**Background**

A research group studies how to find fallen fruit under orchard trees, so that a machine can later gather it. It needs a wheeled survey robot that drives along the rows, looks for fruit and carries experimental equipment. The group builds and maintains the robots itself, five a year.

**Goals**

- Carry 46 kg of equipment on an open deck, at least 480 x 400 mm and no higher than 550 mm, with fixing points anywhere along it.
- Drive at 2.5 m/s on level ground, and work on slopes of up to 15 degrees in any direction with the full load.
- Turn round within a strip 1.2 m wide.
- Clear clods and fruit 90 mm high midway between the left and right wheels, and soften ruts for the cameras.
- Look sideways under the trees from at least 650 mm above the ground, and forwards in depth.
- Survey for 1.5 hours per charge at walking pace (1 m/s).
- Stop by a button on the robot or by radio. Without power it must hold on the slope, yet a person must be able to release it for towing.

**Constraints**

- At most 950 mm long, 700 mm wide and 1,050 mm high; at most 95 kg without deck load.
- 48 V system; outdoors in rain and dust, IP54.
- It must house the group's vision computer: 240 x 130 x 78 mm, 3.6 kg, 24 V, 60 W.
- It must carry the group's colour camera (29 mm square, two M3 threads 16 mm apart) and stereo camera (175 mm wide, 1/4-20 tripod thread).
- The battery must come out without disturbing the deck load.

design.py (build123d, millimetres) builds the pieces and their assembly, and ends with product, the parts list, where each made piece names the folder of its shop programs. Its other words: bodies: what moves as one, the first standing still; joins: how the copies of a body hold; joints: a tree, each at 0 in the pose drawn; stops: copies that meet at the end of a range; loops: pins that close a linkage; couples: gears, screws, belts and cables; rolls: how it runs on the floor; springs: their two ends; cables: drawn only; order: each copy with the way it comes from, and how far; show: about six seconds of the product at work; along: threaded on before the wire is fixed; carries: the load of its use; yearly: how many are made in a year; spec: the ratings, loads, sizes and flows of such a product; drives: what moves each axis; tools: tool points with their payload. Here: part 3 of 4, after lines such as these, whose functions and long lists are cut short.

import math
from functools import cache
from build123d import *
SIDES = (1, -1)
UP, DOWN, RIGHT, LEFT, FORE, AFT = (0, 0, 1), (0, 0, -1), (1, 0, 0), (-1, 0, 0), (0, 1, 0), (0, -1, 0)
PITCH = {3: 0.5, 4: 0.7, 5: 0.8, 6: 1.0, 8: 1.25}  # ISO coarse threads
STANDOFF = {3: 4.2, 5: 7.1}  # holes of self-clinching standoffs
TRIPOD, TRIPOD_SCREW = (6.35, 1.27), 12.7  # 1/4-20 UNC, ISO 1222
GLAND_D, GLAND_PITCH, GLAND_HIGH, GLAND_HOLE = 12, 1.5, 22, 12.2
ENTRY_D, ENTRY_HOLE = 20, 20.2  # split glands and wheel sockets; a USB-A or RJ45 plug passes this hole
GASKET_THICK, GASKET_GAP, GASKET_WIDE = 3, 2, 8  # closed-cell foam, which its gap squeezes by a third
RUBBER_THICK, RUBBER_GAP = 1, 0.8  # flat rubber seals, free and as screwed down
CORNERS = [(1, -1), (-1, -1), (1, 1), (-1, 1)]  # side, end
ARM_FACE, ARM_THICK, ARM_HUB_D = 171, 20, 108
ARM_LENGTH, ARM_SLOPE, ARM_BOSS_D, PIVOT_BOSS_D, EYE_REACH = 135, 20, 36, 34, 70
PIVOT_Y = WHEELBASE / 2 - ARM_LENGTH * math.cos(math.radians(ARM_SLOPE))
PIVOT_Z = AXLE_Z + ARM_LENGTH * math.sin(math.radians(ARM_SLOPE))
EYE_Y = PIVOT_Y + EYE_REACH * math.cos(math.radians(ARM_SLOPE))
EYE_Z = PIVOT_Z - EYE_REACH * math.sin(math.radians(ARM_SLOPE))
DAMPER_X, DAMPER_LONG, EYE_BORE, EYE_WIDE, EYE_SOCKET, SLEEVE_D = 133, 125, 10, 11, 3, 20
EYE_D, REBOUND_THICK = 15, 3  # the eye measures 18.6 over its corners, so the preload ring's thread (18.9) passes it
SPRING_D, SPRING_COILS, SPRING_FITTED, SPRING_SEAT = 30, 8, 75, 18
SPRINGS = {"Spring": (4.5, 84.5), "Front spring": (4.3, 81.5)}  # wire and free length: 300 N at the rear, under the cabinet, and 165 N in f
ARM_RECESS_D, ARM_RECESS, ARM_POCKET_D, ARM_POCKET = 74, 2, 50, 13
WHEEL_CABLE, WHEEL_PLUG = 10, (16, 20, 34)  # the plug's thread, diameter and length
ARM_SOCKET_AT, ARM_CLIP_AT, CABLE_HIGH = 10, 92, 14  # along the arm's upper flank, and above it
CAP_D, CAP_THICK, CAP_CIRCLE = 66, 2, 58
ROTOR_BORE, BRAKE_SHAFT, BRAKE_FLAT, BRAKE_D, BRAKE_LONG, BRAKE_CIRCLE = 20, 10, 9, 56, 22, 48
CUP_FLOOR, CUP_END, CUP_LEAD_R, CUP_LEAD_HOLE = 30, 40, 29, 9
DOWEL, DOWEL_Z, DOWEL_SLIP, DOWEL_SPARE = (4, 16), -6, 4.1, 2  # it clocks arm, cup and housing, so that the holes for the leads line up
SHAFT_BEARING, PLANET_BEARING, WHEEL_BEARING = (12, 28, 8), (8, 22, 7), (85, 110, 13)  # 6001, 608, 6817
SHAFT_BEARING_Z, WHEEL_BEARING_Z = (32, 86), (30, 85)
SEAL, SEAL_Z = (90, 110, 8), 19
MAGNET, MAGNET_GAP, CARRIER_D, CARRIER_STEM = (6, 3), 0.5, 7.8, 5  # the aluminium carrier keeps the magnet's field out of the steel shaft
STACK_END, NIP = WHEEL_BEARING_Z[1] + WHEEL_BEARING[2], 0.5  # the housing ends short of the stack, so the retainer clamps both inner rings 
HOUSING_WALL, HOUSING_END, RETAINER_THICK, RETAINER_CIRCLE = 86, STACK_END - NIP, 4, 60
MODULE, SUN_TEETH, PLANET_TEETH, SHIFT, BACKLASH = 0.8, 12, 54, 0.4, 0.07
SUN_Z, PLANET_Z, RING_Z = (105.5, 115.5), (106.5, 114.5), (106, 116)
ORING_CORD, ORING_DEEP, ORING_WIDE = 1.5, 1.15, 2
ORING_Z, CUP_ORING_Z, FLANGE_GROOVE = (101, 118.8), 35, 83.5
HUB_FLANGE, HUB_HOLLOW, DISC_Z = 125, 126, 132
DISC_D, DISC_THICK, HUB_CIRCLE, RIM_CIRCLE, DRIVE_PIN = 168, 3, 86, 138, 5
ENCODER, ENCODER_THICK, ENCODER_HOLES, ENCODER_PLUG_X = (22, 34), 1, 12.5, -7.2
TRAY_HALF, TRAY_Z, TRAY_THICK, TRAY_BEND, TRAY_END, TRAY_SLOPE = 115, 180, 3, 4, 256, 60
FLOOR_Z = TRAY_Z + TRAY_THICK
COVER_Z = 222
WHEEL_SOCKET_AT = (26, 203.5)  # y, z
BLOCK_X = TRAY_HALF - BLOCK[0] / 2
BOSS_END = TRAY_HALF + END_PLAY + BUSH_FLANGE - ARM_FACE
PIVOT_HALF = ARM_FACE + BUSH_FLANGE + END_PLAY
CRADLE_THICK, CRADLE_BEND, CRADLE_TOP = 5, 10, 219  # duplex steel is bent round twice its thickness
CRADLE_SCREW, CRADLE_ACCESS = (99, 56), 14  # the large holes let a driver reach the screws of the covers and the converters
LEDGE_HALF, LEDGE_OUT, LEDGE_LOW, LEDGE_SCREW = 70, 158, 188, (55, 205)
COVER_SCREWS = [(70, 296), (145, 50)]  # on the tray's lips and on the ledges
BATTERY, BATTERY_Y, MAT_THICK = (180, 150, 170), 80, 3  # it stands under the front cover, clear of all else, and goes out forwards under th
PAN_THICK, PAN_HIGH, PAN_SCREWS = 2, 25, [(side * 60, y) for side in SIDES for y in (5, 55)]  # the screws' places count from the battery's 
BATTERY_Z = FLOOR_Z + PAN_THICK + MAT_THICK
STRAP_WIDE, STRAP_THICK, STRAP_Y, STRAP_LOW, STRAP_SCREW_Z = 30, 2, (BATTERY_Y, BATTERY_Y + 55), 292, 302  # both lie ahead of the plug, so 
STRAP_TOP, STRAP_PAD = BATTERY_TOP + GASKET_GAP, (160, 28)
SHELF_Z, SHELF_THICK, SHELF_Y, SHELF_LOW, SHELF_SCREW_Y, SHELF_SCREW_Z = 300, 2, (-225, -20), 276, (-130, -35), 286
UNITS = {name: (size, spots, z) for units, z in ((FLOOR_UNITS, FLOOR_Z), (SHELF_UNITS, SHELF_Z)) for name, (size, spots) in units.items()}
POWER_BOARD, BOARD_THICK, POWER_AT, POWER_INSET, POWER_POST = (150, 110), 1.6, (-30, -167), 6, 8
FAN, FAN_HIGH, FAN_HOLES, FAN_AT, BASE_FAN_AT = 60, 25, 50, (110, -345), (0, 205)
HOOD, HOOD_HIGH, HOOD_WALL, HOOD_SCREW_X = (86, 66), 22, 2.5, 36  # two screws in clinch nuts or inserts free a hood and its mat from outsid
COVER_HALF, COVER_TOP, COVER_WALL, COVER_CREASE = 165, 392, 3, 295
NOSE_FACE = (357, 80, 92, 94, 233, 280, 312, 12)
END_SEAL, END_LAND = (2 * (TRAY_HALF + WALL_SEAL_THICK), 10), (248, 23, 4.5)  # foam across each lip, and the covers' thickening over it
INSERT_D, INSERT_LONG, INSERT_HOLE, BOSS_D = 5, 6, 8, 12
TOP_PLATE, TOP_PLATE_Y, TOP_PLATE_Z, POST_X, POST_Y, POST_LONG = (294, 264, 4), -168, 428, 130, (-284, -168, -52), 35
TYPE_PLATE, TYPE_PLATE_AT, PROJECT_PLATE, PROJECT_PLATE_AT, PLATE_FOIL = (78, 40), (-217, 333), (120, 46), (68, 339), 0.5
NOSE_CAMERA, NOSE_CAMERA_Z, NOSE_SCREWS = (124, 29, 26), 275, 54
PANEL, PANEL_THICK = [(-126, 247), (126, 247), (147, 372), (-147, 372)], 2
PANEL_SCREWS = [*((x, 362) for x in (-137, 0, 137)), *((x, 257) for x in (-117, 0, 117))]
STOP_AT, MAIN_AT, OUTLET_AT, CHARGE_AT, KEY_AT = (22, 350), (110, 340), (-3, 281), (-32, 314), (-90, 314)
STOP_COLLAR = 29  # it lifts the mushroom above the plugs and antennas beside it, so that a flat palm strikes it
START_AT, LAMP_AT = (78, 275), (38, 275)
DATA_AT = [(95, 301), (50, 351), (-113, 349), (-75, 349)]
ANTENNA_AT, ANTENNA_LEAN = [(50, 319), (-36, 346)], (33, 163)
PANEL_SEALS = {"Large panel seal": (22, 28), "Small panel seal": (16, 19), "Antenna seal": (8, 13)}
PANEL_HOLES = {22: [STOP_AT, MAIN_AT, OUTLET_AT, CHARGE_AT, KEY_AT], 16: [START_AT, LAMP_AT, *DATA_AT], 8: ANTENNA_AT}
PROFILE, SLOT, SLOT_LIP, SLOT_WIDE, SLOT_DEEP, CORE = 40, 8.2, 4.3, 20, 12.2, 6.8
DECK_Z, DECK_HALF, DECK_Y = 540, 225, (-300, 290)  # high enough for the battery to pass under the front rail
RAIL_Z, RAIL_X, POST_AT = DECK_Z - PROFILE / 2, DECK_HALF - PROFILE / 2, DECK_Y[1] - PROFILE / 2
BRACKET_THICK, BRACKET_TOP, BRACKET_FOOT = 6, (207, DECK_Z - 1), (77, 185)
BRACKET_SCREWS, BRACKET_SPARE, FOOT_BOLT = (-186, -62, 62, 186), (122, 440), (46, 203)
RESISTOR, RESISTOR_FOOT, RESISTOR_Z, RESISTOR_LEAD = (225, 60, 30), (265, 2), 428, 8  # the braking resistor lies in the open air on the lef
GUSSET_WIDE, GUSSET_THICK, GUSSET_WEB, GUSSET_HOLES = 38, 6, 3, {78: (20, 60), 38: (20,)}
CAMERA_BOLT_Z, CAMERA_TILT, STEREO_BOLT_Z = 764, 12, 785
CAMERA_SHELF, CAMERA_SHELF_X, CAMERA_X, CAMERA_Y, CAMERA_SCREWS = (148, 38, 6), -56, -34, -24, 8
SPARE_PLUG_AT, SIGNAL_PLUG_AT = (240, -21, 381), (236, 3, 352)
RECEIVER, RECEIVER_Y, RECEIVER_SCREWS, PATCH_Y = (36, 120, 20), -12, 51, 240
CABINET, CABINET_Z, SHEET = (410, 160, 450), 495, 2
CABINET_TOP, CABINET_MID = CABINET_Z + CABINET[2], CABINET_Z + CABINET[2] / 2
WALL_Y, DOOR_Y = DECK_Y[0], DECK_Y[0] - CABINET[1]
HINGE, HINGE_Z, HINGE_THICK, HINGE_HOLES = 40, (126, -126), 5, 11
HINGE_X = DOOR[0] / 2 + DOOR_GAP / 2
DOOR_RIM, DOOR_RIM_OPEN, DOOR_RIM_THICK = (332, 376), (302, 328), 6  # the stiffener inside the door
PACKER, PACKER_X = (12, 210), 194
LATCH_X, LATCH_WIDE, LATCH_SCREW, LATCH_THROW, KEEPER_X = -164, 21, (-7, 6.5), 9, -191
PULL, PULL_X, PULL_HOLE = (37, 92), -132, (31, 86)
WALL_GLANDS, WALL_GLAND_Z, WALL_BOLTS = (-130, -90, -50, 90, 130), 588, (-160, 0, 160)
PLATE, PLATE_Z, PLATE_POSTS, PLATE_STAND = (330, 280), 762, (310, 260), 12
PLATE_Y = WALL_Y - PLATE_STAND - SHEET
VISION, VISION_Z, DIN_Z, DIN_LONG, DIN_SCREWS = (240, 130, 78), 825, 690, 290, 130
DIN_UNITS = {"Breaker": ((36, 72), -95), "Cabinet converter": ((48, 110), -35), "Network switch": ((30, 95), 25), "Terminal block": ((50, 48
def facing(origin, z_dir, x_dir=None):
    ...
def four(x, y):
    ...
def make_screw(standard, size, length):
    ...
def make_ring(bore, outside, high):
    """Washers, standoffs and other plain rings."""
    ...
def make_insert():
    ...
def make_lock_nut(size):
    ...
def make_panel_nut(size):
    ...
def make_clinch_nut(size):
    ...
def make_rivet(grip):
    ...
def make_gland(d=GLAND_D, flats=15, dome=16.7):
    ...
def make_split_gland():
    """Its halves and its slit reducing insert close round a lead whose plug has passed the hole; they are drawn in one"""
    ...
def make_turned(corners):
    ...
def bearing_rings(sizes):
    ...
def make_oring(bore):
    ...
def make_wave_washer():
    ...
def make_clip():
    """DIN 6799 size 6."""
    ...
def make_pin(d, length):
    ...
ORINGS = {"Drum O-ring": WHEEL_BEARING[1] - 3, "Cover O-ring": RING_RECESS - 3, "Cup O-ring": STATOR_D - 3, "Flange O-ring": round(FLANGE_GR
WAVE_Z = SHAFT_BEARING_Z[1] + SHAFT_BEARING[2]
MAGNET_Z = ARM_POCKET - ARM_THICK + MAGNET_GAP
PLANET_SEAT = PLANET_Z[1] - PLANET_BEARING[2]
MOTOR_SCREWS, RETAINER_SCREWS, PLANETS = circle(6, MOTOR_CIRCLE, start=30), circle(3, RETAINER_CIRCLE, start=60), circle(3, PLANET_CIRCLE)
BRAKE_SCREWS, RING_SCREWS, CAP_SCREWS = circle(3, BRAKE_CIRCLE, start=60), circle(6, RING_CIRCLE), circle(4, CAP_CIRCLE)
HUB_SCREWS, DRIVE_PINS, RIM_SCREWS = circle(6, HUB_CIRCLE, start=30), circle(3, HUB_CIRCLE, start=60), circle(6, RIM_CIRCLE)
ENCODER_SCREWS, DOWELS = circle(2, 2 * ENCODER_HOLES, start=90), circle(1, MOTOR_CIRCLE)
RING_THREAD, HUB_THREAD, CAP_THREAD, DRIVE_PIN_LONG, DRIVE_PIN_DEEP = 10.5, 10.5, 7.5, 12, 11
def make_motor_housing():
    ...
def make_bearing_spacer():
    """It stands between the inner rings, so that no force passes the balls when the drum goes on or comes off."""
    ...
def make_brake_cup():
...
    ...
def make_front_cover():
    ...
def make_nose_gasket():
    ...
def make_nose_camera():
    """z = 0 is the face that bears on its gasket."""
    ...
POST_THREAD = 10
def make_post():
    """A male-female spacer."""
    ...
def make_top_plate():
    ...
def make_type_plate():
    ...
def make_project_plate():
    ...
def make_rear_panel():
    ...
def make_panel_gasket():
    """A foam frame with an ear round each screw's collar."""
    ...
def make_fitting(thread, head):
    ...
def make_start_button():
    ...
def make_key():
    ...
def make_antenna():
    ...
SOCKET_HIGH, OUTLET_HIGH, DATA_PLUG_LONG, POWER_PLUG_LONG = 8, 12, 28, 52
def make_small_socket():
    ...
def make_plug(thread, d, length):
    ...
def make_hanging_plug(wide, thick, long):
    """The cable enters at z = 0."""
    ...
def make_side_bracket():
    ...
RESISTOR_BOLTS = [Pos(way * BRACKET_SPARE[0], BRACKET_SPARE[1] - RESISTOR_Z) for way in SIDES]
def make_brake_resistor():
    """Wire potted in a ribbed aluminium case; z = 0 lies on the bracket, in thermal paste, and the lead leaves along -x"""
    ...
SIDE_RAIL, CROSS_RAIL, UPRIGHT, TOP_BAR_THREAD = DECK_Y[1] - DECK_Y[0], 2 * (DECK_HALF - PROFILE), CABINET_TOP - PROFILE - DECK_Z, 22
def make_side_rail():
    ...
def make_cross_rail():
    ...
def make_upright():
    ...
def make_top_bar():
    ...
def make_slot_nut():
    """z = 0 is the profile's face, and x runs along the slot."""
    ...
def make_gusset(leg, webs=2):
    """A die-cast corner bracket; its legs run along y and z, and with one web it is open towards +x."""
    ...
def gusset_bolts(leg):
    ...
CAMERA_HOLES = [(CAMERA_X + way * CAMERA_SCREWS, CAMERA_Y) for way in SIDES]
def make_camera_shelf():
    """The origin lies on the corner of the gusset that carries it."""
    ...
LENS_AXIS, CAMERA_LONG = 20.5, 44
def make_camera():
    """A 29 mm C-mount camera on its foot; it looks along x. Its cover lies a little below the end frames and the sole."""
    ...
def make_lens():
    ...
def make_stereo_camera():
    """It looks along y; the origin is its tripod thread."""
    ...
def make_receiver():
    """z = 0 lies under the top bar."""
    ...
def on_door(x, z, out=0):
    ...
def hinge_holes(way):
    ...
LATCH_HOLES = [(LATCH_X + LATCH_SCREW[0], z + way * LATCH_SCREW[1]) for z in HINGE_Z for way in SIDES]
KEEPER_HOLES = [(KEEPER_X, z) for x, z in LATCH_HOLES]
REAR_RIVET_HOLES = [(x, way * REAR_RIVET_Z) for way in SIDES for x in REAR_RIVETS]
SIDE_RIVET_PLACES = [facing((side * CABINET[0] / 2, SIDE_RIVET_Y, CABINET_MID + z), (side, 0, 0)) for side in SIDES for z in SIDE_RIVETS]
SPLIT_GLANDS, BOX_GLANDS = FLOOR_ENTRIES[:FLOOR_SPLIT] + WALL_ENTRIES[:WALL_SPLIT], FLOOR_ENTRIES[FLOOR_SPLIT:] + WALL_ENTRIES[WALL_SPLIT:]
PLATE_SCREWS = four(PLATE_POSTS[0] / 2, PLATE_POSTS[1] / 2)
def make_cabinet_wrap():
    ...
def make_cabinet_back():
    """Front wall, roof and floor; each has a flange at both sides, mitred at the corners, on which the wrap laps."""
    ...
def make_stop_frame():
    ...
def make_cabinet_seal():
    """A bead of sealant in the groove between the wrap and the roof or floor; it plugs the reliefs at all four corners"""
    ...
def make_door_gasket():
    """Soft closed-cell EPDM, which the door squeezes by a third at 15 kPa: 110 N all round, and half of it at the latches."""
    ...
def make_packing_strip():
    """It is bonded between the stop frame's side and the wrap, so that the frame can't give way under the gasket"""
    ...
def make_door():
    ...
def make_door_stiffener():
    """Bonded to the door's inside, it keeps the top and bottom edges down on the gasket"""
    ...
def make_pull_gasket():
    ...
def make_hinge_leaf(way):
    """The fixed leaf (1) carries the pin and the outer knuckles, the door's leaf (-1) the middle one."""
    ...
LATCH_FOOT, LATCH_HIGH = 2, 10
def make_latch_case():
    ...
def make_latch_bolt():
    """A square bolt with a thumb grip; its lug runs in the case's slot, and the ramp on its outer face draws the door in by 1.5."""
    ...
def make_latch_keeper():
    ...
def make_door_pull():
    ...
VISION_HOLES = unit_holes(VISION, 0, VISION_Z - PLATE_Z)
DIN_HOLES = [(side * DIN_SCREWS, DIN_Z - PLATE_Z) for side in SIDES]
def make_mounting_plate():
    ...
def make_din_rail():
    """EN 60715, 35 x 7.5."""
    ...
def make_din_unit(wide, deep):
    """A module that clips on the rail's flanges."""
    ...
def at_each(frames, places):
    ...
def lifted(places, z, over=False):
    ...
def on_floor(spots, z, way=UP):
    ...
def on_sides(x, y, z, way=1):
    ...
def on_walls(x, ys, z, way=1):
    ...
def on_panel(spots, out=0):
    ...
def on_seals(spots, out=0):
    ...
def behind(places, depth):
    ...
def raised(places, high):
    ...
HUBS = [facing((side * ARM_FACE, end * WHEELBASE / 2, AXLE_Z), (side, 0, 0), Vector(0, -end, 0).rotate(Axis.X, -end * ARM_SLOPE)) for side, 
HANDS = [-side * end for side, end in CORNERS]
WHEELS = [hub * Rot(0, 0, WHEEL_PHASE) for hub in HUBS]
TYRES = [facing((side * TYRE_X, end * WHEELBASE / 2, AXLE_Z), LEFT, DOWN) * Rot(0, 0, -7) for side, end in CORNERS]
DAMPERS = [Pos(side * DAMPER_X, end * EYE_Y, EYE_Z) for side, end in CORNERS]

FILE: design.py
PLANET_PLACES = at_each(HUBS, PLANETS)
UPPER_SLEEVES, LOWER_SLEEVES = on_sides(TRAY_HALF, EYE_Y, EYE_Z + DAMPER_LONG), on_sides(ARM_FACE - ARM_THICK, EYE_Y, EYE_Z, -1)
SLEEVES = UPPER_SLEEVES + LOWER_SLEEVES
MOTOR_SOCKETS, CABLE_CLIPS = ([hub * on_flank(hand, along) for hub, hand in zip(HUBS, HANDS)] for along in (ARM_SOCKET_AT, ARM_CLIP_AT))
WHEEL_SOCKETS = [facing((side * (TRAY_HALF - TRAY_THICK - RUBBER_GAP), end * WHEEL_SOCKET_AT[0], WHEEL_SOCKET_AT[1]), (side, 0, 0), (0, end, 0)) for side, end in CORNERS]
WHEEL_PLUGS = [place * SOCKET_PLUG for place in MOTOR_SOCKETS] + raised(WHEEL_SOCKETS, SOCKET_STUD)
BATTERY_PLACE = Pos(0, BATTERY_Y, BATTERY_Z)
INLETS, OUTLETS = [CABINET_INLET, BASE_INLET], [CABINET_OUTLET, BASE_OUTLET]

FANS = behind(INLETS[:1], SHEET) + behind(INLETS[1:], TRAY_THICK)
POWER_Z = SHELF_Z - SHELF_THICK + POWER_POST
POWER_POSTS = [(POWER_AT[0] + x, POWER_AT[1] + y) for x, y in POWER_HOLES]
COVER_BOSSES = [(side * x, end * y) for end in (-1, 1) for x, y in COVER_SCREWS for side in SIDES]
POST_FEET, HATCH_BOSSES = on_floor(POSTS, TOP_PLATE_Z - POST_LONG), [HATCH_PLACE * Pos(*spot) for spot in HATCH_SCREWS]
NOSE = facing((0, NOSE_FACE[0] - COVER_WALL - RUBBER_GAP, NOSE_CAMERA_Z), FORE, LEFT)
ANTENNAS = [place * Rot(0, 0, lean) for place, lean in zip(on_seals(ANTENNA_AT), ANTENNA_LEAN)]
MOUNTING = facing((0, PLATE_Y, PLATE_Z), AFT, RIGHT)
RESISTOR_PLACE, RESISTOR_PLUG = facing((-DECK_HALF, 0, RESISTOR_Z), RIGHT, FORE), RESISTOR_SOCKET * SOCKET_PLUG


def corner(origin, y_leg, z_leg):
    return facing(origin, z_leg, Vector(y_leg).cross(Vector(z_leg)))


POST_BACK, INNER_X = POST_AT - PROFILE / 2, DECK_HALF - PROFILE
CAMERA_FRAME = Pos(0, POST_BACK, CAMERA_BOLT_Z) * Rot(0, CAMERA_TILT, 0) * Pos(0, 0, GUSSET_HOLES[38][0])
CAMERA = CAMERA_FRAME * Pos(CAMERA_X, CAMERA_Y, CAMERA_SHELF[2])
STEREO_AT = (0, DECK_Y[1] + GUSSET_HOLES[38][0], STEREO_BOLT_Z + GUSSET_HOLES[38][0])
LARGE_GUSSETS = [*(corner((side * INNER_X, POST_BACK, RAIL_Z), AFT, (-side, 0, 0)) for side in SIDES),
                 *(corner((side * PROFILE / 2, POST_AT, DECK_Z), (side, 0, 0), UP) for side in SIDES), corner((0, POST_BACK, DECK_Z + UPRIGHT), AFT, DOWN)]
SMALL_GUSSETS = [*(corner((side * INNER_X, WALL_Y + PROFILE, RAIL_Z), FORE, (-side, 0, 0)) for side in SIDES),
                 CAMERA_FRAME * corner((0, 0, 0), AFT, DOWN), corner((0, DECK_Y[1], STEREO_AT[2]), FORE, DOWN)]
FRAME_BOLTS = [*at_each(LARGE_GUSSETS, gusset_bolts(78)), *at_each(SMALL_GUSSETS[:2], gusset_bolts(38)),
               facing((0, POST_BACK, CAMERA_BOLT_Z), AFT, UP), facing((0, DECK_Y[1], STEREO_BOLT_Z), FORE, UP),
               *(facing((0, RECEIVER_Y + way * RECEIVER_SCREWS, DECK_Z + UPRIGHT), DOWN, FORE) for way in SIDES)]
GUSSET_TOPS = [gusset * gusset_bolts(38)[1] * Pos(0, 0, GUSSET_THICK) for gusset in SMALL_GUSSETS[2:]]
BRACKET_BOLTS = [facing((side * DECK_HALF, y, RAIL_Z), (side, 0, 0), FORE) for side in SIDES for y in BRACKET_SCREWS]
CABINET_BOLTS = [facing((x, WALL_Y, RAIL_Z), AFT, RIGHT) for x in WALL_BOLTS]
SLOT_NUTS = FRAME_BOLTS + BRACKET_BOLTS + CABINET_BOLTS
RAILS = {"Side rail-1": facing((RAIL_X, WALL_Y, RAIL_Z), FORE, RIGHT), "Side rail-2": facing((-RAIL_X, WALL_Y, RAIL_Z), FORE, RIGHT),
         "Cross rail-1": facing((-INNER_X, POST_AT, RAIL_Z), RIGHT, FORE), "Cross rail-2": facing((-INNER_X, WALL_Y + PROFILE / 2, RAIL_Z), RIGHT, FORE),
         "Upright-1": Pos(0, POST_AT, DECK_Z), "Top bar-1": facing((0, WALL_Y, CABINET_TOP - PROFILE / 2), FORE, RIGHT)}

# Screws that have no lock nut are set with thread locker, which the joins leave out
SCREWS = {  # standard, size, length, places
    "Motor screw": ("ISO4762", 5, 35, at_each(HUBS, lifted(MOTOR_SCREWS, -ARM_THICK, True))),
    "Brake screw": ("ISO4762", 3, 30, at_each(HUBS, lifted(BRAKE_SCREWS, CUP_FLOOR - BRAKE_LONG, True))),
    "Retainer screw": ("ISO7380", 4, 12, at_each(HUBS, lifted(RETAINER_SCREWS, STACK_END + RETAINER_THICK))),
    "Ring screw": ("ISO4762", 4, 30, at_each(WHEELS, lifted(RING_SCREWS, HUB_FLANGE))),
    "Encoder screw": ("ISO7380", 3, 6, at_each(HUBS, lifted(ENCODER_SCREWS, ARM_POCKET - ARM_THICK - ENCODER_THICK, True))),
    "Cap screw": ("ISO7380", 3, 8, at_each(HUBS, lifted(CAP_SCREWS, -ARM_THICK - RUBBER_GAP - CAP_THICK, True))),
    "Rim screw": ("ISO7380", 5, 12, at_each(WHEELS, lifted(RIM_SCREWS, DISC_Z + DISC_THICK))),
    "Hub screw": ("ISO7380", 5, 12, at_each(WHEELS, lifted(HUB_SCREWS, DISC_Z + DISC_THICK))),
    "Axle screw": ("ISO7380", 8, 16, on_sides(PIVOT_HALF + DISC_THICK, PIVOT_Y, PIVOT_Z)),
    "Block screw": ("ISO7380", 6, 16, on_floor(BLOCK_HOLES, FLOOR_Z)),
    "Axle set screw": ("ISO4026", 6, 6, on_floor(four(BLOCK_X, PIVOT_Y), PIVOT_Z - AXLE[1][0] / 2 - 6, DOWN)),
    "Damper screw": ("ISO4762", 6, 40, raised(SLEEVES, SLEEVE_LONG + 1.6)),
    "Clip screw": ("ISO7380", 4, 10, at_each(CABLE_CLIPS, [Pos(-CLIP_SCREW, 0, CLIP_FOOT)])),
    "Cradle screw": ("ISO7380", 6, 20, on_floor(four(*CRADLE_SCREW), FLOOR_Z)),
    "Strap screw": ("ISO7380", 4, 8, on_walls(TRAY_HALF, STRAP_Y, STRAP_SCREW_Z)),
    "Pan screw": ("ISO7380", 4, 12, on_floor(PAN_HOLES, FLOOR_Z + PAN_THICK)),
    "Ledge screw": ("ISO7380", 4, 12, on_sides(TRAY_HALF + SHEET, *LEDGE_SCREW)),
    "Floor screw": ("ISO7380", 4, 10, on_floor(FLOOR_HOLES, TRAY_Z, DOWN)),
    "Unit screw": ("ISO7380", 4, 8, on_floor(SHELF_HOLES, SHELF_Z - SHELF_THICK, DOWN) + behind([MOUNTING * Pos(*spot) for spot in VISION_HOLES], SHEET)),
    "Board screw": ("ISO7380", 3, 6, on_floor(POWER_POSTS, POWER_Z + BOARD_THICK)),
    "Shelf screw": ("ISO7380", 4, 8, on_walls(TRAY_HALF, SHELF_SCREW_Y, SHELF_SCREW_Z)),
    "Cover screw": ("ISO7380", 4, 10, [facing((x, y, COVER_Z - (TRAY_THICK if abs(x) < TRAY_HALF else SHEET)), DOWN) for x, y in COVER_BOSSES]),
    "Panel screw": ("ISO7380", 4, 8, on_panel(PANEL_SCREWS)),
    "Hatch screw": ("ISO7380", 4, 8, raised(HATCH_BOSSES, SHEET)),
    "Top plate screw": ("ISO10642", 4, 12, on_floor(POSTS, TOP_PLATE_Z + TOP_PLATE[2])),
    "Nose screw": ("ISO7380", 4, 10, [NOSE * Pos(side * NOSE_SCREWS, 0, RUBBER_GAP + COVER_WALL) for side in SIDES]),
    "Foot bolt": ("ISO4762", 8, 25, on_sides(DECK_HALF + BRACKET_THICK, *FOOT_BOLT)),
    "Resistor screw": ("ISO7380", 6, 16, behind(at_each([RESISTOR_PLACE], RESISTOR_BOLTS), BRACKET_THICK)),
    "Frame screw": ("ISO7380", 6, 16, raised(FRAME_BOLTS, GUSSET_THICK)),
    "Bracket screw": ("ISO7380", 6, 16, raised(BRACKET_BOLTS, BRACKET_THICK)),
    "Cabinet screw": ("ISO7380", 6, 12, raised(CABINET_BOLTS, SHEET)),
    "Top bar screw": ("ISO7380", 8, 20, [facing((0, WALL_Y - SHEET, CABINET_TOP - PROFILE / 2), AFT)]),
    "Gusset screw": ("ISO7380", 6, 12, GUSSET_TOPS[:1]),
    "Camera screw": ("ISO7380", 3, 12, [CAMERA_FRAME * place for place in on_floor(CAMERA_HOLES, 0, DOWN)]),
    "Hood screw": ("ISO7380", 4, 10, at_each(INLETS + OUTLETS, lifted(HOOD_SCREWS, GASKET_GAP + HOOD_WALL))),
    "Plate screw": ("ISO7380", 5, 10, [MOUNTING * Pos(*spot) for spot in PLATE_SCREWS]),
    "Rail screw": ("ISO7380", 4, 6, [MOUNTING * Pos(*spot, 1) for spot in DIN_HOLES]),
    "Hinge screw": ("ISO10642", 4, 10, [on_door(*spot, HINGE_THICK) for spot in hinge_holes(1) + hinge_holes(-1)]),
    "Latch screw": ("ISO7380", 3, 6, [on_door(*spot, LATCH_FOOT) for spot in KEEPER_HOLES + LATCH_HOLES]),
}


def copies(piece, places):
    return [place * piece for place in places]


def screws(name):
    return copies(make_screw(*SCREWS[name][:3]), SCREWS[name][3])


def in_hubs(piece, *heights):
    return copies(piece, at_each(HUBS, [Pos(0, 0, z) for z in heights or (0,)]))


def cased(name, finned=False):
    size, spots, z = UNITS[name]
    return copies(make_cased_unit(size, finned), on_floor(spots, z))


def panel_seals(name):
    bore, outside = PANEL_SEALS[name]
    return copies(make_ring(bore, outside, RUBBER_THICK), on_panel(PANEL_HOLES[bore]))


def on_rail(name):
    size, x = DIN_UNITS[name]
    return MOUNTING * Pos(x, DIN_Z - PLATE_Z) * make_din_unit(*size)


if __name__ == "__main__":
    shaft_rings, planet_rings, wheel_rings = map(bearing_rings, (SHAFT_BEARING, PLANET_BEARING, WHEEL_BEARING))
    assembly = Compound(children=[
        Location() * make_tray(),  # Tray-1
        *copies(make_corner_seal(), [Rot(0, 0, 0), Rot(0, 0, 180)]),  # Corner seal
        *copies(make_mirrored_corner_seal(), [Rot(0, 0, 0), Rot(0, 0, 180)]),  # Mirrored corner seal
        Location() * make_cradle(),  # Cradle-1
        *copies(make_cover_ledge(), [Rot(0, 0, 0), Rot(0, 0, 180)]),  # Cover ledge
        *copies(make_wall_seal(), [facing((side * TRAY_HALF, 0, COVER_Z), (side, 0, 0), (0, side, 0)) for side in SIDES]),  # Wall seal
        *copies(make_end_seal(), [Pos(0, end * (WALL_END + END_SEAL[1] / 2), COVER_Z) for end in (-1, 1)]),  # End seal
        *copies(make_axle_block(), on_floor(four(BLOCK_X, PIVOT_Y), TRAY_Z)),  # Axle block
        *copies(make_axle(), [facing((0, end * PIVOT_Y, PIVOT_Z), RIGHT) for end in (-1, 1)]),  # Axle
        *copies(make_axle_washer(), on_sides(PIVOT_HALF, PIVOT_Y, PIVOT_Z)),  # Axle washer
        *copies(make_damper_bar(), [facing((0, end * EYE_Y, EYE_Z + DAMPER_LONG), RIGHT) for end in (-1, 1)]),  # Damper bar
        *copies(make_eye_sleeve(), SLEEVES),  # Eye sleeve
        *copies(make_ring(6.4, 12, 1.6), raised(SLEEVES, SLEEVE_LONG)),  # Eye washer
        *copies(make_damper_body(), DAMPERS),  # Damper body
        *copies(make_damper_rod(), DAMPERS),  # Damper rod
        *copies(make_bump_stop(), DAMPERS),  # Bump stop
        *copies(make_rebound_stop(), raised(DAMPERS, PISTON_Z - REBOUND_THICK)),  # Rebound stop
        *copies(make_spring("Spring"), raised(DAMPERS[:2], SPRING_SEAT)),  # Spring
        *copies(make_spring("Front spring"), raised(DAMPERS[2:], SPRING_SEAT)),  # Front spring
        *copies(make_ring(20, SPRING_D + 2, 6), raised(DAMPERS, COLLAR_Z)),  # Preload ring
        *copies(make_swing_arm(), [hub for hub, hand in zip(HUBS, HANDS) if hand > 0]),  # Swing arm
        *copies(make_mirrored_swing_arm(), [hub for hub, hand in zip(HUBS, HANDS) if hand < 0]),  # Mirrored swing arm
        *copies(make_bush(), at_each(HUBS, [Pos(ARM_LENGTH, 0), facing((ARM_LENGTH, 0, BOSS_END), DOWN)])),  # Pivot bush
        *in_hubs(make_cap_gasket(), -ARM_THICK - RUBBER_THICK),  # Cap gasket
        *in_hubs(make_hub_cap(), -ARM_THICK - RUBBER_GAP - CAP_THICK),  # Hub cap
        *copies(make_encoder_board(), at_each(HUBS, [facing((0, 0, ARM_POCKET - ARM_THICK), DOWN, RIGHT)])),  # Encoder board
        *in_hubs(make_motor_housing()),  # Motor housing
        *copies(make_pin(*DOWEL), at_each(HUBS, lifted(DOWELS, DOWEL_Z))),  # Motor dowel
        *in_hubs(make_brake_cup()),  # Brake cup
        *in_hubs(make_oring(ORINGS["Cup O-ring"]), CUP_ORING_Z),  # Cup O-ring
        *in_hubs(make_oring(ORINGS["Flange O-ring"]), ORING_DEEP / 2),  # Flange O-ring
        *in_hubs(make_stator()),  # Stator
        *in_hubs(make_rotor()),  # Rotor
        *in_hubs(make_rotor_shaft()),  # Rotor shaft
        *in_hubs(make_magnet_carrier()),  # Magnet carrier
        *in_hubs(make_pin(*MAGNET), MAGNET_Z),  # Encoder magnet
        *in_hubs(make_wave_washer(), WAVE_Z),  # Wave washer
        *in_hubs(shaft_rings[0], *SHAFT_BEARING_Z),  # Shaft bearing inner
        *in_hubs(shaft_rings[1], *SHAFT_BEARING_Z),  # Shaft bearing outer
        *in_hubs(make_brake()),  # Brake
        *in_hubs(make_brake_disc()),  # Brake disc
        *copies(make_planet_pin(), PLANET_PLACES),  # Planet pin
        *copies(make_planet(), [place * Rot(0, 0, 180 / PLANET_TEETH) for place in PLANET_PLACES]),  # Planet
        *copies(planet_rings[0], raised(PLANET_PLACES, PLANET_SEAT)),  # Planet bearing inner
        *copies(planet_rings[1], raised(PLANET_PLACES, PLANET_SEAT)),  # Planet bearing outer
        *copies(make_clip(), raised(PLANET_PLACES, PLANET_Z[1])),  # Planet clip
        *in_hubs(wheel_rings[0], *WHEEL_BEARING_Z),  # Wheel bearing inner
        *in_hubs(wheel_rings[1], *WHEEL_BEARING_Z),  # Wheel bearing outer
        *in_hubs(make_bearing_spacer()),  # Bearing spacer
        *in_hubs(make_bearing_retainer(), STACK_END),  # Bearing retainer
        *in_hubs(make_lip_seal(), SEAL_Z),  # Lip seal
        *copies(make_drum(), WHEELS),  # Drum
        *copies(make_ring_gear(), WHEELS),  # Ring gear
        *in_hubs(make_oring(ORINGS["Drum O-ring"]), ORING_Z[0]),  # Drum O-ring
        *in_hubs(make_oring(ORINGS["Cover O-ring"]), ORING_Z[1]),  # Cover O-ring
        *copies(make_hub_cover(), WHEELS),  # Hub cover
        *copies(make_pin(DRIVE_PIN, DRIVE_PIN_LONG), at_each(WHEELS, lifted(DRIVE_PINS, DISC_Z + DISC_THICK - DRIVE_PIN_LONG))),  # Drive pin
        *copies(make_rim(), WHEELS),  # Rim
        *copies(make_tyre(), TYRES),  # Tyre
        *copies(make_tyre_foam(), TYRES),  # Tyre foam
        *copies(make_wheel_disc(), raised(WHEELS, DISC_Z)),  # Wheel disc
        *copies(make_motor_socket(), MOTOR_SOCKETS),  # Motor socket
        *copies(make_ring(ARM_SOCKET_D, WHEEL_PLUG[1], RUBBER_THICK), [*MOTOR_SOCKETS, RESISTOR_SOCKET]),  # Stud seal
        *copies(make_cable_clip(), CABLE_CLIPS),  # Cable clip
        *copies(make_wheel_socket(), WHEEL_SOCKETS),  # Wheel socket
        *copies(make_ring(ENTRY_D, ENTRY_D + 6, RUBBER_THICK), WHEEL_SOCKETS),  # Socket seal
        *copies(make_panel_nut(ENTRY_D), raised(WHEEL_SOCKETS, RUBBER_GAP + TRAY_THICK + SHEET)),  # Socket nut
        *copies(make_plug(*WHEEL_PLUG), WHEEL_PLUGS),  # Wheel plug
        *copies(make_gland(), BOX_GLANDS),  # Gland
        *copies(make_panel_nut(GLAND_D), behind(BOX_GLANDS, SHEET)),  # Gland nut
        *copies(make_split_gland(), SPLIT_GLANDS),  # Split gland
        *copies(make_panel_nut(ENTRY_D), behind(SPLIT_GLANDS, SHEET)),  # Split gland nut
        Pos(0, BATTERY_Y, FLOOR_Z) * make_battery_pan(),  # Battery pan-1
        Pos(0, BATTERY_Y, BATTERY_Z - MAT_THICK) * make_battery_mat(),  # Battery mat-1
        BATTERY_PLACE * make_battery(),  # Battery-1
        BATTERY_PLACE * BATTERY_SOCKET * make_battery_plug(),  # Battery plug-1
        *copies(make_battery_strap(), [Pos(0, y) for y in STRAP_Y]),  # Battery strap
        *copies(make_strap_pad(), [Pos(0, y, STRAP_TOP - GASKET_THICK) for y in STRAP_Y]),  # Strap pad
        *cased("Motor drive", True),  # Motor drive
        *cased("Brake chopper", True),  # Brake chopper
        *cased("Tilt switch"),  # Tilt switch
        *cased("Base computer", True),  # Base computer
        *cased("Converter", True),  # Converter
        Location() * make_shelf(),  # Shelf-1
        Pos(*POWER_AT, POWER_Z) * make_power_board(),  # Power board-1
        *copies(make_ring(3, STANDOFF[3], POWER_POST), on_floor(POWER_POSTS, SHELF_Z - SHELF_THICK)),  # Board standoff
        *cased("Contactor"),  # Contactor
        *cased("Main fuse"),  # Main fuse
        *cased("Charge fuse"),  # Charge fuse
        *cased("Safety relay"),  # Safety relay
        *cased("Release relay"),  # Release relay
        *cased("Inertial sensor"),  # Inertial sensor
        *cased("Router"),  # Router
        *cased("Radio stop"),  # Radio stop
        Location() * make_rear_cover(),  # Rear cover-1
        Location() * make_front_cover(),  # Front cover-1
        facing((0, -GASKET_GAP / 2, 0), FORE, LEFT) * make_seam_seal(),  # Seam seal-1
        *copies(make_insert(), on_floor(COVER_BOSSES, COVER_Z, DOWN)),  # Sill insert
        *copies(make_insert(), on_panel(PANEL_SCREWS, -PANEL_THICK)),  # Panel insert
        *copies(make_insert(), POST_FEET + HATCH_BOSSES),  # Roof insert
        HATCH_PLACE * Pos(0, 0, -GASKET_GAP) * make_hatch_gasket(),  # Hatch gasket-1
        HATCH_PLACE * make_hatch(),  # Hatch-1
        NOSE * make_nose_gasket(),  # Nose gasket-1
        NOSE * make_nose_camera(),  # Nose camera-1
        *copies(make_post(), POST_FEET),  # Post
        Pos(0, TOP_PLATE_Y, TOP_PLATE_Z) * make_top_plate(),  # Top plate-1
        facing((COVER_HALF, *TYPE_PLATE_AT), RIGHT, FORE) * make_type_plate(),  # Type plate-1
        facing((COVER_HALF, *PROJECT_PLATE_AT), RIGHT, FORE) * make_project_plate(),  # Project plate-1
        *copies(make_rear_panel(), on_panel([(0, 0)])),  # Rear panel
        *copies(make_panel_gasket(), on_panel([(0, 0)], -PANEL_THICK - GASKET_GAP)),  # Panel gasket
        *copies(make_fitting(22, [(29, 0), (29, 9, 1.5), (24, 9), (24, STOP_COLLAR, 1), (0, STOP_COLLAR)]), on_seals([STOP_AT])),  # Stop switch
        *copies(make_turned([(0, 0), (16, 0), (16, 9), (30, 11), (30, 17), (24, 21), (0, 22)]), on_seals([STOP_AT], STOP_COLLAR)),  # Stop mushroom
        *copies(make_fitting(22, [(48, 0), (48, 6, 2), (36, 6), (34, 28, 3), (0, 28)]), on_seals([MAIN_AT])),  # Main switch
        *copies(make_fitting(22, [(30, 0), (30, OUTLET_HIGH, 1), (18, OUTLET_HIGH), (18, 0), (0, 0)]), on_seals([OUTLET_AT])),  # Power outlet
        *copies(make_fitting(22, [(34, 0), (34, 5), (30, 5), (30, 14, 1.5), (20, 14), (20, 12), (0, 12)]), on_seals([CHARGE_AT])),  # Charge socket
        *copies(make_fitting(22, [(30, 0), (30, 10, 2), (0, 10)]), on_seals([KEY_AT])),  # Key switch
        *copies(make_key(), on_seals([KEY_AT])),  # Key
        *copies(make_start_button(), on_seals([START_AT])),  # Start button
        *copies(make_fitting(16, [(19, 0), (19, 3), (15, 3), (14, 8, 3), (0, 8)]), on_seals([LAMP_AT])),  # Lamp
        *copies(make_small_socket(), on_seals(DATA_AT[:3])),  # Data socket
        *copies(make_small_socket(), on_seals(DATA_AT[3:])),  # Release socket
        *copies(make_plug(12, 16, DATA_PLUG_LONG), on_seals(DATA_AT[:1], SOCKET_HIGH)),  # Network plug
        *copies(make_plug(12, 16, DATA_PLUG_LONG), on_seals(DATA_AT[1:3], SOCKET_HIGH)),  # Data plug
        *copies(make_plug(12, 20, 8), on_seals(DATA_AT[3:], SOCKET_HIGH)),  # Dust cap
        *copies(make_plug(18, 26, POWER_PLUG_LONG), on_seals([OUTLET_AT], OUTLET_HIGH)),  # Power plug
        Pos(SPARE_PLUG_AT) * make_hanging_plug(26, 14, 26),  # Spare plug-1
        Pos(SIGNAL_PLUG_AT) * make_hanging_plug(12, 8, 20),  # Signal plug-1
        *copies(make_antenna(), ANTENNAS),  # Antenna
        *panel_seals("Large panel seal"),  # Large panel seal
        *panel_seals("Small panel seal"),  # Small panel seal
        *panel_seals("Antenna seal"),  # Antenna seal

        *copies(make_panel_nut(22), behind(on_panel(PANEL_HOLES[22]), PANEL_THICK)),  # Large panel nut
        *copies(make_panel_nut(16), behind(on_panel(PANEL_HOLES[16]), PANEL_THICK)),  # Small panel nut
        *copies(make_panel_nut(8), behind(on_panel(PANEL_HOLES[8]), PANEL_THICK)),  # Antenna nut
        *copies(make_side_bracket(), [facing((side * DECK_HALF, 0, 0), (side, 0, 0), (0, side, 0)) for side in SIDES]),  # Side bracket
        RESISTOR_PLACE * make_brake_resistor(),  # Brake resistor-1
        RESISTOR_SOCKET * make_motor_socket(),  # Resistor socket-1
        *copies(make_panel_nut(ARM_SOCKET_D), behind([RESISTOR_SOCKET], COVER_WALL)),  # Resistor socket nut
        RESISTOR_PLUG * make_plug(*WHEEL_PLUG),  # Resistor plug-1
        *copies(make_side_rail(), [RAILS["Side rail-1"], RAILS["Side rail-2"]]),  # Side rail
        *copies(make_cross_rail(), [RAILS["Cross rail-1"], RAILS["Cross rail-2"]]),  # Cross rail
        RAILS["Upright-1"] * make_upright(),  # Upright-1
        RAILS["Top bar-1"] * make_top_bar(),  # Top bar-1
        *copies(make_gusset(78), LARGE_GUSSETS[:4]),  # Large gusset
        LARGE_GUSSETS[4] * make_gusset(78, webs=1),  # Open gusset-1
        *copies(make_gusset(38), SMALL_GUSSETS),  # Small gusset
        *copies(make_slot_nut(), SLOT_NUTS),  # Slot nut
        CAMERA_FRAME * make_camera_shelf(),  # Camera shelf-1
        CAMERA * make_camera(),  # Camera-1
        CAMERA * facing((CAMERA_LONG / 2 + 14, 0, LENS_AXIS), RIGHT) * make_lens(),  # Lens-1
        Pos(STEREO_AT) * make_stereo_camera(),  # Stereo camera-1
        Pos(0, RECEIVER_Y, DECK_Z + UPRIGHT) * make_receiver(),  # Satellite receiver-1
        Pos(0, PATCH_Y, CABINET_TOP) * flat_piece((38, 60), 6, 6),  # Satellite antenna-1
        Location() * make_cabinet_back(),  # Cabinet back-1
        Location() * make_cabinet_wrap(),  # Cabinet wrap-1
        on_door(0, 0, -3 * SHEET) * make_stop_frame(),  # Stop frame-1
        *copies(make_cabinet_seal(), [Location(), Pos(0, 0, 2 * CABINET_MID) * Rot(0, 180, 0)]),  # Cabinet seal
        on_door(0, 0, -2 * SHEET) * make_door_gasket(),  # Door gasket-1
        *copies(make_packing_strip(), [on_door(side * PACKER_X, 0, -2 * SHEET) for side in SIDES]),  # Packing strip
        *copies(make_rivet(3 * SHEET), [on_door(*spot) for spot in REAR_RIVET_HOLES]),  # Rear rivet
        *copies(make_rivet(2 * SHEET), SIDE_RIVET_PLACES),  # Side rivet
        on_door(0, 0) * make_door(),  # Door-1
        on_door(0, 0, -SHEET - DOOR_RIM_THICK) * make_door_stiffener(),  # Door stiffener-1
        *copies(make_hinge_leaf(1), [on_door(HINGE_X, z) for z in HINGE_Z]),  # Fixed leaf
        *copies(make_hinge_leaf(-1), [on_door(HINGE_X, z) for z in HINGE_Z]),  # Door leaf
        *copies(make_latch_case(), [on_door(LATCH_X, z) for z in HINGE_Z]),  # Latch case
        *copies(make_latch_bolt(), [on_door(LATCH_X, z) for z in HINGE_Z]),  # Latch bolt
        *copies(make_latch_keeper(), [on_door(KEEPER_X, z) for z in HINGE_Z]),  # Latch keeper
        on_door(PULL_X, 0) * make_pull_gasket(),  # Pull gasket-1
        on_door(PULL_X, 0, RUBBER_GAP) * make_door_pull(),  # Door pull-1
        *copies(make_ring(5, STANDOFF[5], PLATE_STAND), [facing((x, WALL_Y, PLATE_Z + z), AFT) for x, z in PLATE_SCREWS]),  # Plate standoff
        MOUNTING * Pos(0, 0, -SHEET) * make_mounting_plate(),  # Mounting plate-1
        MOUNTING * Pos(0, VISION_Z - PLATE_Z) * make_cased_unit(VISION, True),  # Vision computer-1
        MOUNTING * Pos(0, DIN_Z - PLATE_Z) * make_din_rail(),  # Mounting rail-1
        on_rail("Breaker"),  # Breaker-1
        on_rail("Cabinet converter"),  # Cabinet converter-1
        on_rail("Network switch"),  # Network switch-1
        on_rail("Terminal block"),  # Terminal block-1
        *copies(make_fan(), FANS),  # Fan
        *copies(make_fan_guard(), raised(FANS, FAN_HIGH)),  # Fan guard
        *copies(make_vent_filter(), INLETS + OUTLETS),  # Vent filter
        *copies(make_hood_gasket(), INLETS + OUTLETS),  # Hood gasket
        *copies(make_vent_hood(), raised(INLETS + OUTLETS, GASKET_GAP)),  # Vent hood
        *copies(make_fan_stud(), at_each(behind(INLETS, 0), FAN_STUDS)),  # Fan stud
        *copies(make_insert(), at_each([BASE_OUTLET], HOOD_SCREWS)),  # Hood insert
        *copies(make_clinch_nut(4), on_walls(TRAY_HALF - TRAY_THICK - SHELF_THICK, SHELF_SCREW_Y, SHELF_SCREW_Z, -1) + behind([MOUNTING * Pos(*spot) for spot in DIN_HOLES] + [on_door(*spot) for spot in hinge_holes(1) + hinge_holes(-1)], SHEET)),  # Clinch nut
        *copies(make_clinch_nut(4), on_walls(TRAY_HALF - TRAY_THICK - STRAP_THICK, STRAP_Y, STRAP_SCREW_Z, -1)),  # Strap nut
        *copies(make_clinch_nut(3), behind([on_door(*spot) for spot in KEEPER_HOLES + LATCH_HOLES], SHEET)),  # Latch nut
        *copies(make_lock_nut(4), on_sides(TRAY_HALF - TRAY_THICK, *LEDGE_SCREW, -1)),  # Ledge nut
        *copies(make_lock_nut(4), on_floor(PAN_HOLES, TRAY_Z, DOWN)),  # Pan nut
        *copies(make_lock_nut(4), at_each(FANS, lifted(FAN_STUDS, FAN_HIGH + SHEET))),  # Fan nut
        *copies(make_clinch_nut(4), at_each(FANS + behind([CABINET_OUTLET], SHEET), HOOD_SCREWS)),  # Hood nut
        *copies(make_lock_nut(6), on_floor(four(*CRADLE_SCREW), TRAY_Z - CRADLE_THICK, DOWN)),  # Cradle nut
        *copies(make_lock_nut(8), on_sides(DECK_HALF - CRADLE_THICK, *FOOT_BOLT, -1)),  # Foot nut
        *copies(make_lock_nut(6), at_each([RESISTOR_PLACE], lifted(RESISTOR_BOLTS, RESISTOR_FOOT[1]))),  # Resistor nut
        *screws("Motor screw"),  # Motor screw
        *screws("Brake screw"),  # Brake screw
        *screws("Retainer screw"),  # Retainer screw
        *screws("Ring screw"),  # Ring screw
        *screws("Encoder screw"),  # Encoder screw
        *screws("Cap screw"),  # Cap screw
        *screws("Rim screw"),  # Rim screw
        *screws("Hub screw"),  # Hub screw
        *screws("Axle screw"),  # Axle screw
        *screws("Block screw"),  # Block screw
        *screws("Axle set screw"),  # Axle set screw
        *screws("Damper screw"),  # Damper screw
        *screws("Strap screw"),  # Strap screw
        *screws("Clip screw"),  # Clip screw
        *screws("Cradle screw"),  # Cradle screw
        *screws("Pan screw"),  # Pan screw
        *screws("Ledge screw"),  # Ledge screw
        *screws("Floor screw"),  # Floor screw
        *screws("Unit screw"),  # Unit screw
        *screws("Board screw"),  # Board screw
        *screws("Shelf screw"),  # Shelf screw
        *screws("Cover screw"),  # Cover screw
        *screws("Panel screw"),  # Panel screw
        *screws("Hatch screw"),  # Hatch screw
        *screws("Top plate screw"),  # Top plate screw
        *screws("Nose screw"),  # Nose screw
        *screws("Foot bolt"),  # Foot bolt
        *screws("Resistor screw"),  # Resistor screw
        *screws("Frame screw"),  # Frame screw
        *screws("Bracket screw"),  # Bracket screw
        *screws("Cabinet screw"),  # Cabinet screw
        *screws("Top bar screw"),  # Top bar screw
        *screws("Gusset screw"),  # Gusset screw
        GUSSET_TOPS[1] * make_screw("ISO7380", TRIPOD[0], TRIPOD_SCREW),  # Tripod screw-1
        *screws("Camera screw"),  # Camera screw
        *screws("Hood screw"),  # Hood screw
        *screws("Plate screw"),  # Plate screw
        *screws("Rail screw"),  # Rail screw
        *screws("Hinge screw"),  # Hinge screw
        *screws("Latch screw"),  # Latch screw
    ])


# The product

def named(piece, *numbers):
    return [f"{piece}-{n}" for n in numbers or (1,)]


def share(piece, k, each=1):
    """The copies of a piece that belong to corner k."""
    return named(piece, *range(k * each + 1, (k + 1) * each + 1))


def span(piece, first, last):
    return named(piece, *range(first, last + 1))


def all_screws(name):
    return span(name, 1, len(SCREWS[name][3]))


def thread(male, d, pitch, z0, z1, x=0, y=0):
    return {"male": male, "d": d, "pitch": pitch, "from": [x, y, z0], "to": [x, y, z1]}


def bought(name, finish=None, grams=None, threads=None, **more):
    return {key: value for key, value in {"bought": name, "finish": finish, "grams": grams, "threads": threads, **more}.items() if value is not None}


def unit(name, size, finish, grams):
    return bought(name, finish, grams, [thread(False, 4, PITCH[4], 0, 9, *spot) for spot in unit_holes(size)])


def fitting(name, finish, grams, d, *more):
    return bought(name, finish, grams, [thread(True, d, 1, 0, -12), *more])


def plug(name, finish, grams, d):
    return bought(name, finish, grams, [thread(True, d, 1, 0, -7)])


def panel_nut(d, pitch=1):
    return bought(f"panel nut M{d}x{pitch}", "nickel", threads=[thread(False, d, pitch, 0, 4)], material="brass C360")


SHEET_AL, BAR_AL, STAINLESS, TOUGH = "aluminium 5052-H32", "aluminium 6061-T6", "stainless steel 304", "alloy steel 42CrMo4"
BLACK, BLACK_AL, RUBBER = "black plastic", "#1b1b1d anodised", "black rubber"
MADE = [  # material, finish, pieces
    (SHEET_AL, "aluminium", ["Tray", "Cover ledge", "Battery strap", "Battery pan", "Shelf", "Top plate", "Side bracket", "Cabinet back", "Cabinet wrap", "Stop frame", "Packing strip",
                             "Door", "Door stiffener", "Mounting plate", "Fan guard"]),
    (SHEET_AL, "dark grey anodised aluminium", ["Rear panel", "Camera shelf"]),
    (SHEET_AL, BLACK_AL, ["Hatch"]),
    (SHEET_AL, "white paint", ["Type plate"]),
    (SHEET_AL, "#2a22a8 paint", ["Project plate"]),
    ("stainless steel 1.4462", "stainless steel", ["Cradle"]),  # duplex
    (STAINLESS, "stainless steel", ["Axle washer", "Hub cap", "Bearing retainer"]),
    (STAINLESS, "polished stainless steel", ["Wheel disc"]),
    ("stainless steel 303", "stainless steel", ["Axle", "Eye sleeve"]),
    (BAR_AL, "aluminium", ["Damper bar", "Brake cup", "Magnet carrier", "Bearing spacer"]),
    (BAR_AL, BLACK_AL, ["Axle block", "Swing arm", "Mirrored swing arm", "Motor housing", "Hub cover", "Rim"]),
    ("aluminium 6063-T6", "aluminium", ["Side rail", "Cross rail", "Upright", "Top bar"]),
    (TOUGH, "steel", ["Rotor shaft", "Planet", "Planet pin"]),
    (TOUGH, "zinc steel", ["Ring gear"]),
    ("structural steel S355", "zinc steel", ["Drum"]),
    ("spring steel", "black paint", list(SPRINGS)),
    ("PA12", BLACK, ["Vent hood"]),
    ("PA12", "gloss black paint", ["Rear cover", "Front cover"]),
    ("rubber EPDM", RUBBER, ["Battery mat", "Cap gasket", "Nose gasket", "Pull gasket"]),
    ("foam", "dark grey foam", ["Wall seal", "End seal", "Seam seal", "Hatch gasket", "Panel gasket", "Hood gasket", "Strap pad", "Door gasket", "Vent filter"]),  # closed cells, and open ones for the filter
    ("FR4", "green", ["Encoder board", "Power board"]),
]
MOTOR, BRAKE_UNIT = "frameless brushless motor 76 x 26 with Hall sensors and thermistor, 48 V 500 W, 2 N m", "spring-applied brake 56 x 22, 24 V 7 W, 2 N m"
DAMPER, TYRE, STOP = "oil damper 131 mm with bump and rebound stops and threaded body", "lugged tyre 235 x 130 with foam insert", "emergency stop switch 22 mm, three break contacts 24 V 3 A"
WHEEL_RACE, HINGE_UNIT, LATCH_UNIT, KEY_SWITCH = "ball bearing 6817-2RS C3 85 x 110 x 13", "hinge 40 x 40", "slide bolt 70 mm with a ball detent at each end", "key switch 22 mm, off, run and spring-return tow, 24 V 3 A"
HYBRID, FOUR_WAY = "keyed hybrid {}, three 30 A contacts and twelve for signals, IP67", "keyed {}, two 30 A contacts and two for signals, IP67"
RAMP = 1  # m/s2, the most that the drives speed up or slow down by; on that ramp the laden robot's front wheels stay down to 20 degrees of tilt
SLOPE, PITCH_STOP, ROLL_STOP = 15, 19, 23  # degrees: the steepest ground that it is rated for, and the body's tilts at which it stops; across a slope the body leans further on its springs
CHARGE_VOLTS, CHOPPER_VOLTS = 58, 60
BOUGHT = {
    **{name: bought(f"{standard} M{size}x{length}", "blackened steel" if name in ("Foot bolt", "Hinge screw") else "stainless steel") for name, (standard, size, length, places) in SCREWS.items()},
    "Eye washer": bought("ISO7089 M6", "stainless steel"),
    "Damper body": bought(DAMPER, BLACK_AL, 90, [thread(True, 20, 1, 80, 111)]),
    "Damper rod": bought(DAMPER, "chrome", 70),
    "Bump stop": bought(DAMPER, RUBBER, 3, material="rubber NBR"),
    "Rebound stop": bought(DAMPER, RUBBER, 1, material="rubber NBR"),
    "Preload ring": bought("damper preload ring M20x1", BLACK_AL, 7, [thread(False, 20, 1, 0, 6)]),
    "Pivot bush": bought("flanged plain bush 20 x 23 x 16", "dark grey plastic", material="acetal (POM)"),
    "Stator": bought(MOTOR, "copper", 620),
    "Rotor": bought(MOTOR, "steel", 200),
    "Encoder magnet": bought("MAGNET 6x3"),  # magnetised across its diameter, which its name doesn't say
    "Wave washer": bought("wave spring washer 21 x 27 x 0.3 for bearing preload", "steel", material="spring steel", flexible=True),
    **{f"{place} bearing {ring}": bought(name) for place, name in (("Shaft", "BEARING 6001"), ("Planet", "BEARING 608")) for ring in ("inner", "outer")},
    "Wheel bearing inner": bought(WHEEL_RACE, "steel", 110),
    "Wheel bearing outer": bought(WHEEL_RACE, "steel", 160),
    "Brake": bought(BRAKE_UNIT, "blackened steel", 300),
    "Brake disc": bought(BRAKE_UNIT, "steel", 30),
    "Planet clip": bought("DIN6799 6"),
    "Lip seal": bought("shaft seal 90 x 110 x 8", RUBBER, 40, material="rubber NBR"),
    **{name: bought(f"ORING {bore}x{ORING_CORD}", material="rubber NBR") for name, bore in ORINGS.items()},
    "Drive pin": bought(f"ISO2338 {DRIVE_PIN}x{DRIVE_PIN_LONG}"),
    "Motor dowel": bought("ISO2338 {}x{}".format(*DOWEL)),
    "Tyre": bought(TYRE, "#2b2d31 rubber", material="rubber NR"),
    "Tyre foam": bought(TYRE, "grey foam", 350, material="foam"),
    "Gland": bought("GLAND M12", BLACK),
    "Gland nut": panel_nut(GLAND_D, GLAND_PITCH),
    "Split gland": bought(f"split cable gland M{ENTRY_D} for leads with plugs, with a slit reducing insert for 3 to 7 mm", BLACK, threads=[thread(True, ENTRY_D, GLAND_PITCH, 0, -8)], material="PA6"),
    **{name: panel_nut(ENTRY_D, GLAND_PITCH) for name in ("Split gland nut", "Socket nut")},
    **{name: bought(f"angled {family.format('socket')}", "nickel", 45, [thread(True, ARM_SOCKET_D, GLAND_PITCH, 0, 1 - ARM_SOCKET_THREAD),
        {"male": False, "d": WHEEL_PLUG[0], "pitch": 1, "from": [SOCKET_MOUTH, 0, CABLE_HIGH], "to": [SOCKET_MOUTH - 8, 0, CABLE_HIGH]}]) for name, family in (("Motor socket", HYBRID), ("Resistor socket", FOUR_WAY))},
    "Stud seal": bought(f"flat seal {ARM_SOCKET_D} x {WHEEL_PLUG[1]} x {RUBBER_THICK}", RUBBER, material="rubber EPDM"),
    "Resistor socket nut": panel_nut(ARM_SOCKET_D, GLAND_PITCH),
    "Resistor plug": plug(FOUR_WAY.format("cable plug"), BLACK, 35, WHEEL_PLUG[0]),
    "Brake resistor": bought("aluminium-cased braking resistor 2.2 ohm 400 W with thermostat, IP65", "aluminium", 850),
    "Wheel socket": bought(HYBRID.format("panel socket"), "nickel", 45, [thread(True, ENTRY_D, GLAND_PITCH, 0, SOCKET_STUD), thread(False, WHEEL_PLUG[0], 1, SOCKET_STUD, SOCKET_STUD - 8)]),
    "Wheel plug": plug(HYBRID.format("cable plug"), BLACK, 35, WHEEL_PLUG[0]),
    "Socket seal": bought(f"flat seal {ENTRY_D} x {ENTRY_D + 6} x {RUBBER_THICK}", RUBBER, material="rubber EPDM"),
    "Cable clip": bought(f"cable clip {WHEEL_CABLE} mm for an M4 screw", BLACK, material="PA6"),
    **{name: bought("neutral-cure silicone sealant", "grey rubber", material="silicone") for name in ("Corner seal", "Mirrored corner seal", "Cabinet seal")},
    "Battery": bought("LiFePO4 battery 48 V 15 Ah, 75 A, 150 A for 10 s, with protection board and thermistor", "#23456e plastic", 8500),
    "Battery plug": bought("keyed battery plug 120 A with charge contacts", "grey plastic", 60, material="PC"),
    "Board standoff": bought(f"STANDOFF M3x{POWER_POST}"),
    **{name: unit(title, UNITS[name][0], finish, grams) for name, title, finish, grams in (
        ("Motor drive", f"brushless servo drive 48 V 12 A, 30 A peak, 75 V at most, with CAN, two-channel torque-off, 24 V brake output and release input, ramp set to {RAMP} m/s2", BLACK_AL, 300),
        ("Brake chopper", f"brake chopper for an outside resistor, switching at {CHOPPER_VOLTS} V, 30 A peak, 10 A steady", "aluminium", 160),
        ("Tilt switch", f"gyro-compensated two-axis tilt switch 24 V with two break contacts, set to {PITCH_STOP} degrees of pitch and {ROLL_STOP} of roll for ground of {SLOPE}", "yellow plastic", 70),
        ("Contactor", "DC contactor 48 V 150 A with mirror contact, coil 24 V", BLACK, 260),
        ("Main fuse", "fuse holder with MIDI fuse 70 V 80 A", "red plastic", 60),
        ("Charge fuse", "fuse holder with blade fuse 70 V 10 A", "red plastic", 25),
        ("Safety relay", "two-channel safety relay 24 V with feedback input and timed outputs", "yellow plastic", 180),
        ("Release relay", "relay module 24 V 5 A with two diode-fed supply inputs, a coil input and a break contact", "grey plastic", 40),
        ("Inertial sensor", "inertial sensor 5 V with USB", "orange plastic", 40),
        ("Base computer", "fanless computer 12 V 25 W with CAN", BLACK_AL, 1100),
        ("Converter", "DC converter from 48 V, set to 24 V or 12 V, 100 W", "aluminium", 220),
        ("Router", "wireless router 12 V 5 W", "grey plastic", 150),
        ("Radio stop", "radio stop receiver 24 V with three stop contacts", "grey plastic", 60))},
    **{f"{place} insert": bought(f"INSERT M4x{INSERT_LONG}") for place in ("Sill", "Panel", "Roof", "Hood")},
    "Nose camera": bought("depth camera 5 V 3 W with USB", BLACK_AL, 115, [thread(False, 4, PITCH[4], 0, -9, side * NOSE_SCREWS) for side in SIDES]),
    "Post": bought(f"round male-female spacer M4 x {POST_LONG}", "aluminium", threads=[thread(True, 4, PITCH[4], 0, -INSERT_LONG), thread(False, 4, PITCH[4], POST_LONG, POST_LONG - POST_THREAD)], material=BAR_AL),
    "Stop switch": fitting(STOP, BLACK, 35, 22),
    "Stop mushroom": bought(STOP, "#d01f26 plastic", 10),
    "Main switch": fitting("battery switch 48 V 150 A", BLACK, 90, 22),
    "Power outlet": fitting("keyed panel socket 48 V 16 A", BLACK, 25, 22, thread(False, 18, 1, 0, OUTLET_HIGH)),
    "Charge socket": fitting(f"charging socket {CHARGE_VOLTS} V 10 A with cap, and two break contacts that its plug opens", BLACK, 30, 22),
    "Key switch": fitting(KEY_SWITCH, BLACK, 40, 22),
    "Key": bought(KEY_SWITCH, "nickel", 6),
    "Start button": fitting("push button 16 mm, 24 V 1 A", "#49c85e plastic", 12, 16),
    "Lamp": fitting("pilot lamp 16 mm, 24 V 0.5 W", "#14602e plastic", 10, 16),
    "Data socket": fitting("keyed data socket M12 for panels", BLACK, 18, 16, thread(False, 12, 1, -1, SOCKET_HIGH)),
    "Release socket": fitting("keyed socket M12 for panels, 24 V 4 A", BLACK, 18, 16, thread(False, 12, 1, -1, SOCKET_HIGH)),
    "Network plug": plug("keyed network plug M12", "white plastic", 15, 12),
    "Data plug": plug("keyed data plug M12", BLACK, 15, 12),
    "Dust cap": plug("dust cap M12", BLACK, 3, 12),
    "Power plug": plug("keyed cable plug 48 V 16 A", "#44506a plastic", 35, 18),
    "Spare plug": bought("keyed cable plug 24 V 10 A", "#e0341c plastic", 8),
    "Signal plug": bought("keyed signal plug, four ways", "white plastic", 3),
    "Antenna": fitting("whip antenna 2.4 GHz with panel socket", BLACK, 25, 8),
    **{name: bought(f"flat seal {bore} x {outside} x {RUBBER_THICK}", RUBBER, material="rubber EPDM") for name, (bore, outside) in PANEL_SEALS.items()},
    "Large panel nut": panel_nut(22),
    "Small panel nut": panel_nut(16),
    "Antenna nut": panel_nut(8),
    "Large gusset": bought("corner bracket 80 x 80 for profile 40", "aluminium", material="aluminium A380"),
    "Open gusset": bought("corner bracket 80 x 80 with one web for profile 40", "aluminium", material="aluminium A380"),
    "Small gusset": bought("corner bracket 40 x 40 for profile 40", "aluminium", material="aluminium A380"),
    "Slot nut": bought("slot nut M6 for slot 8", "zinc steel", 10, [thread(False, 6, PITCH[6], -1.5, -10.5)]),
    "Camera": bought("colour camera 29 mm, C-mount, 5 V 3 W", BLACK_AL, 90, [thread(False, 3, PITCH[3], 0, 8, way * CAMERA_SCREWS) for way in SIDES] + [
        {"male": False, "d": 25.4, "pitch": 0.794, "from": [CAMERA_LONG / 2 + 14, 0, LENS_AXIS], "to": [CAMERA_LONG / 2 + 9, 0, LENS_AXIS]}]),
    "Lens": bought("C-mount lens with hood", BLACK_AL, 180, [thread(True, 25.4, 0.794, 0, -4)]),
    "Stereo camera": bought("stereo depth camera 175 mm, 5 V 2 W", "#101626 plastic", 170, [thread(False, *TRIPOD, 0, 9)]),
    "Tripod screw": bought("button head screw 1/4-20 x 1/2", "stainless steel", 4, [thread(True, *TRIPOD, 0, -TRIPOD_SCREW)]),
    "Satellite receiver": bought("satellite receiver 5 V 1 W with USB", "aluminium", 110),
    "Satellite antenna": bought("self-adhesive satellite patch antenna", BLACK, 40),
    "Rear rivet": bought(f"RIVET 4x{3 * SHEET}", "aluminium"),
    "Side rivet": bought(f"RIVET 4x{2 * SHEET}", "aluminium"),
    "Fixed leaf": bought(HINGE_UNIT, BLACK, 9),
    "Door leaf": bought(HINGE_UNIT, BLACK, 6),
    "Latch case": bought(LATCH_UNIT, "stainless steel", 18),
    "Latch bolt": bought(LATCH_UNIT, "stainless steel", 18),
    "Latch keeper": bought("keeper for a bolt latch", "stainless steel", 6),
    "Door pull": bought("snap-in flush pull 92 x 37", BLACK, material="PA6"),
    "Plate standoff": bought(f"STANDOFF M5x{PLATE_STAND}"),
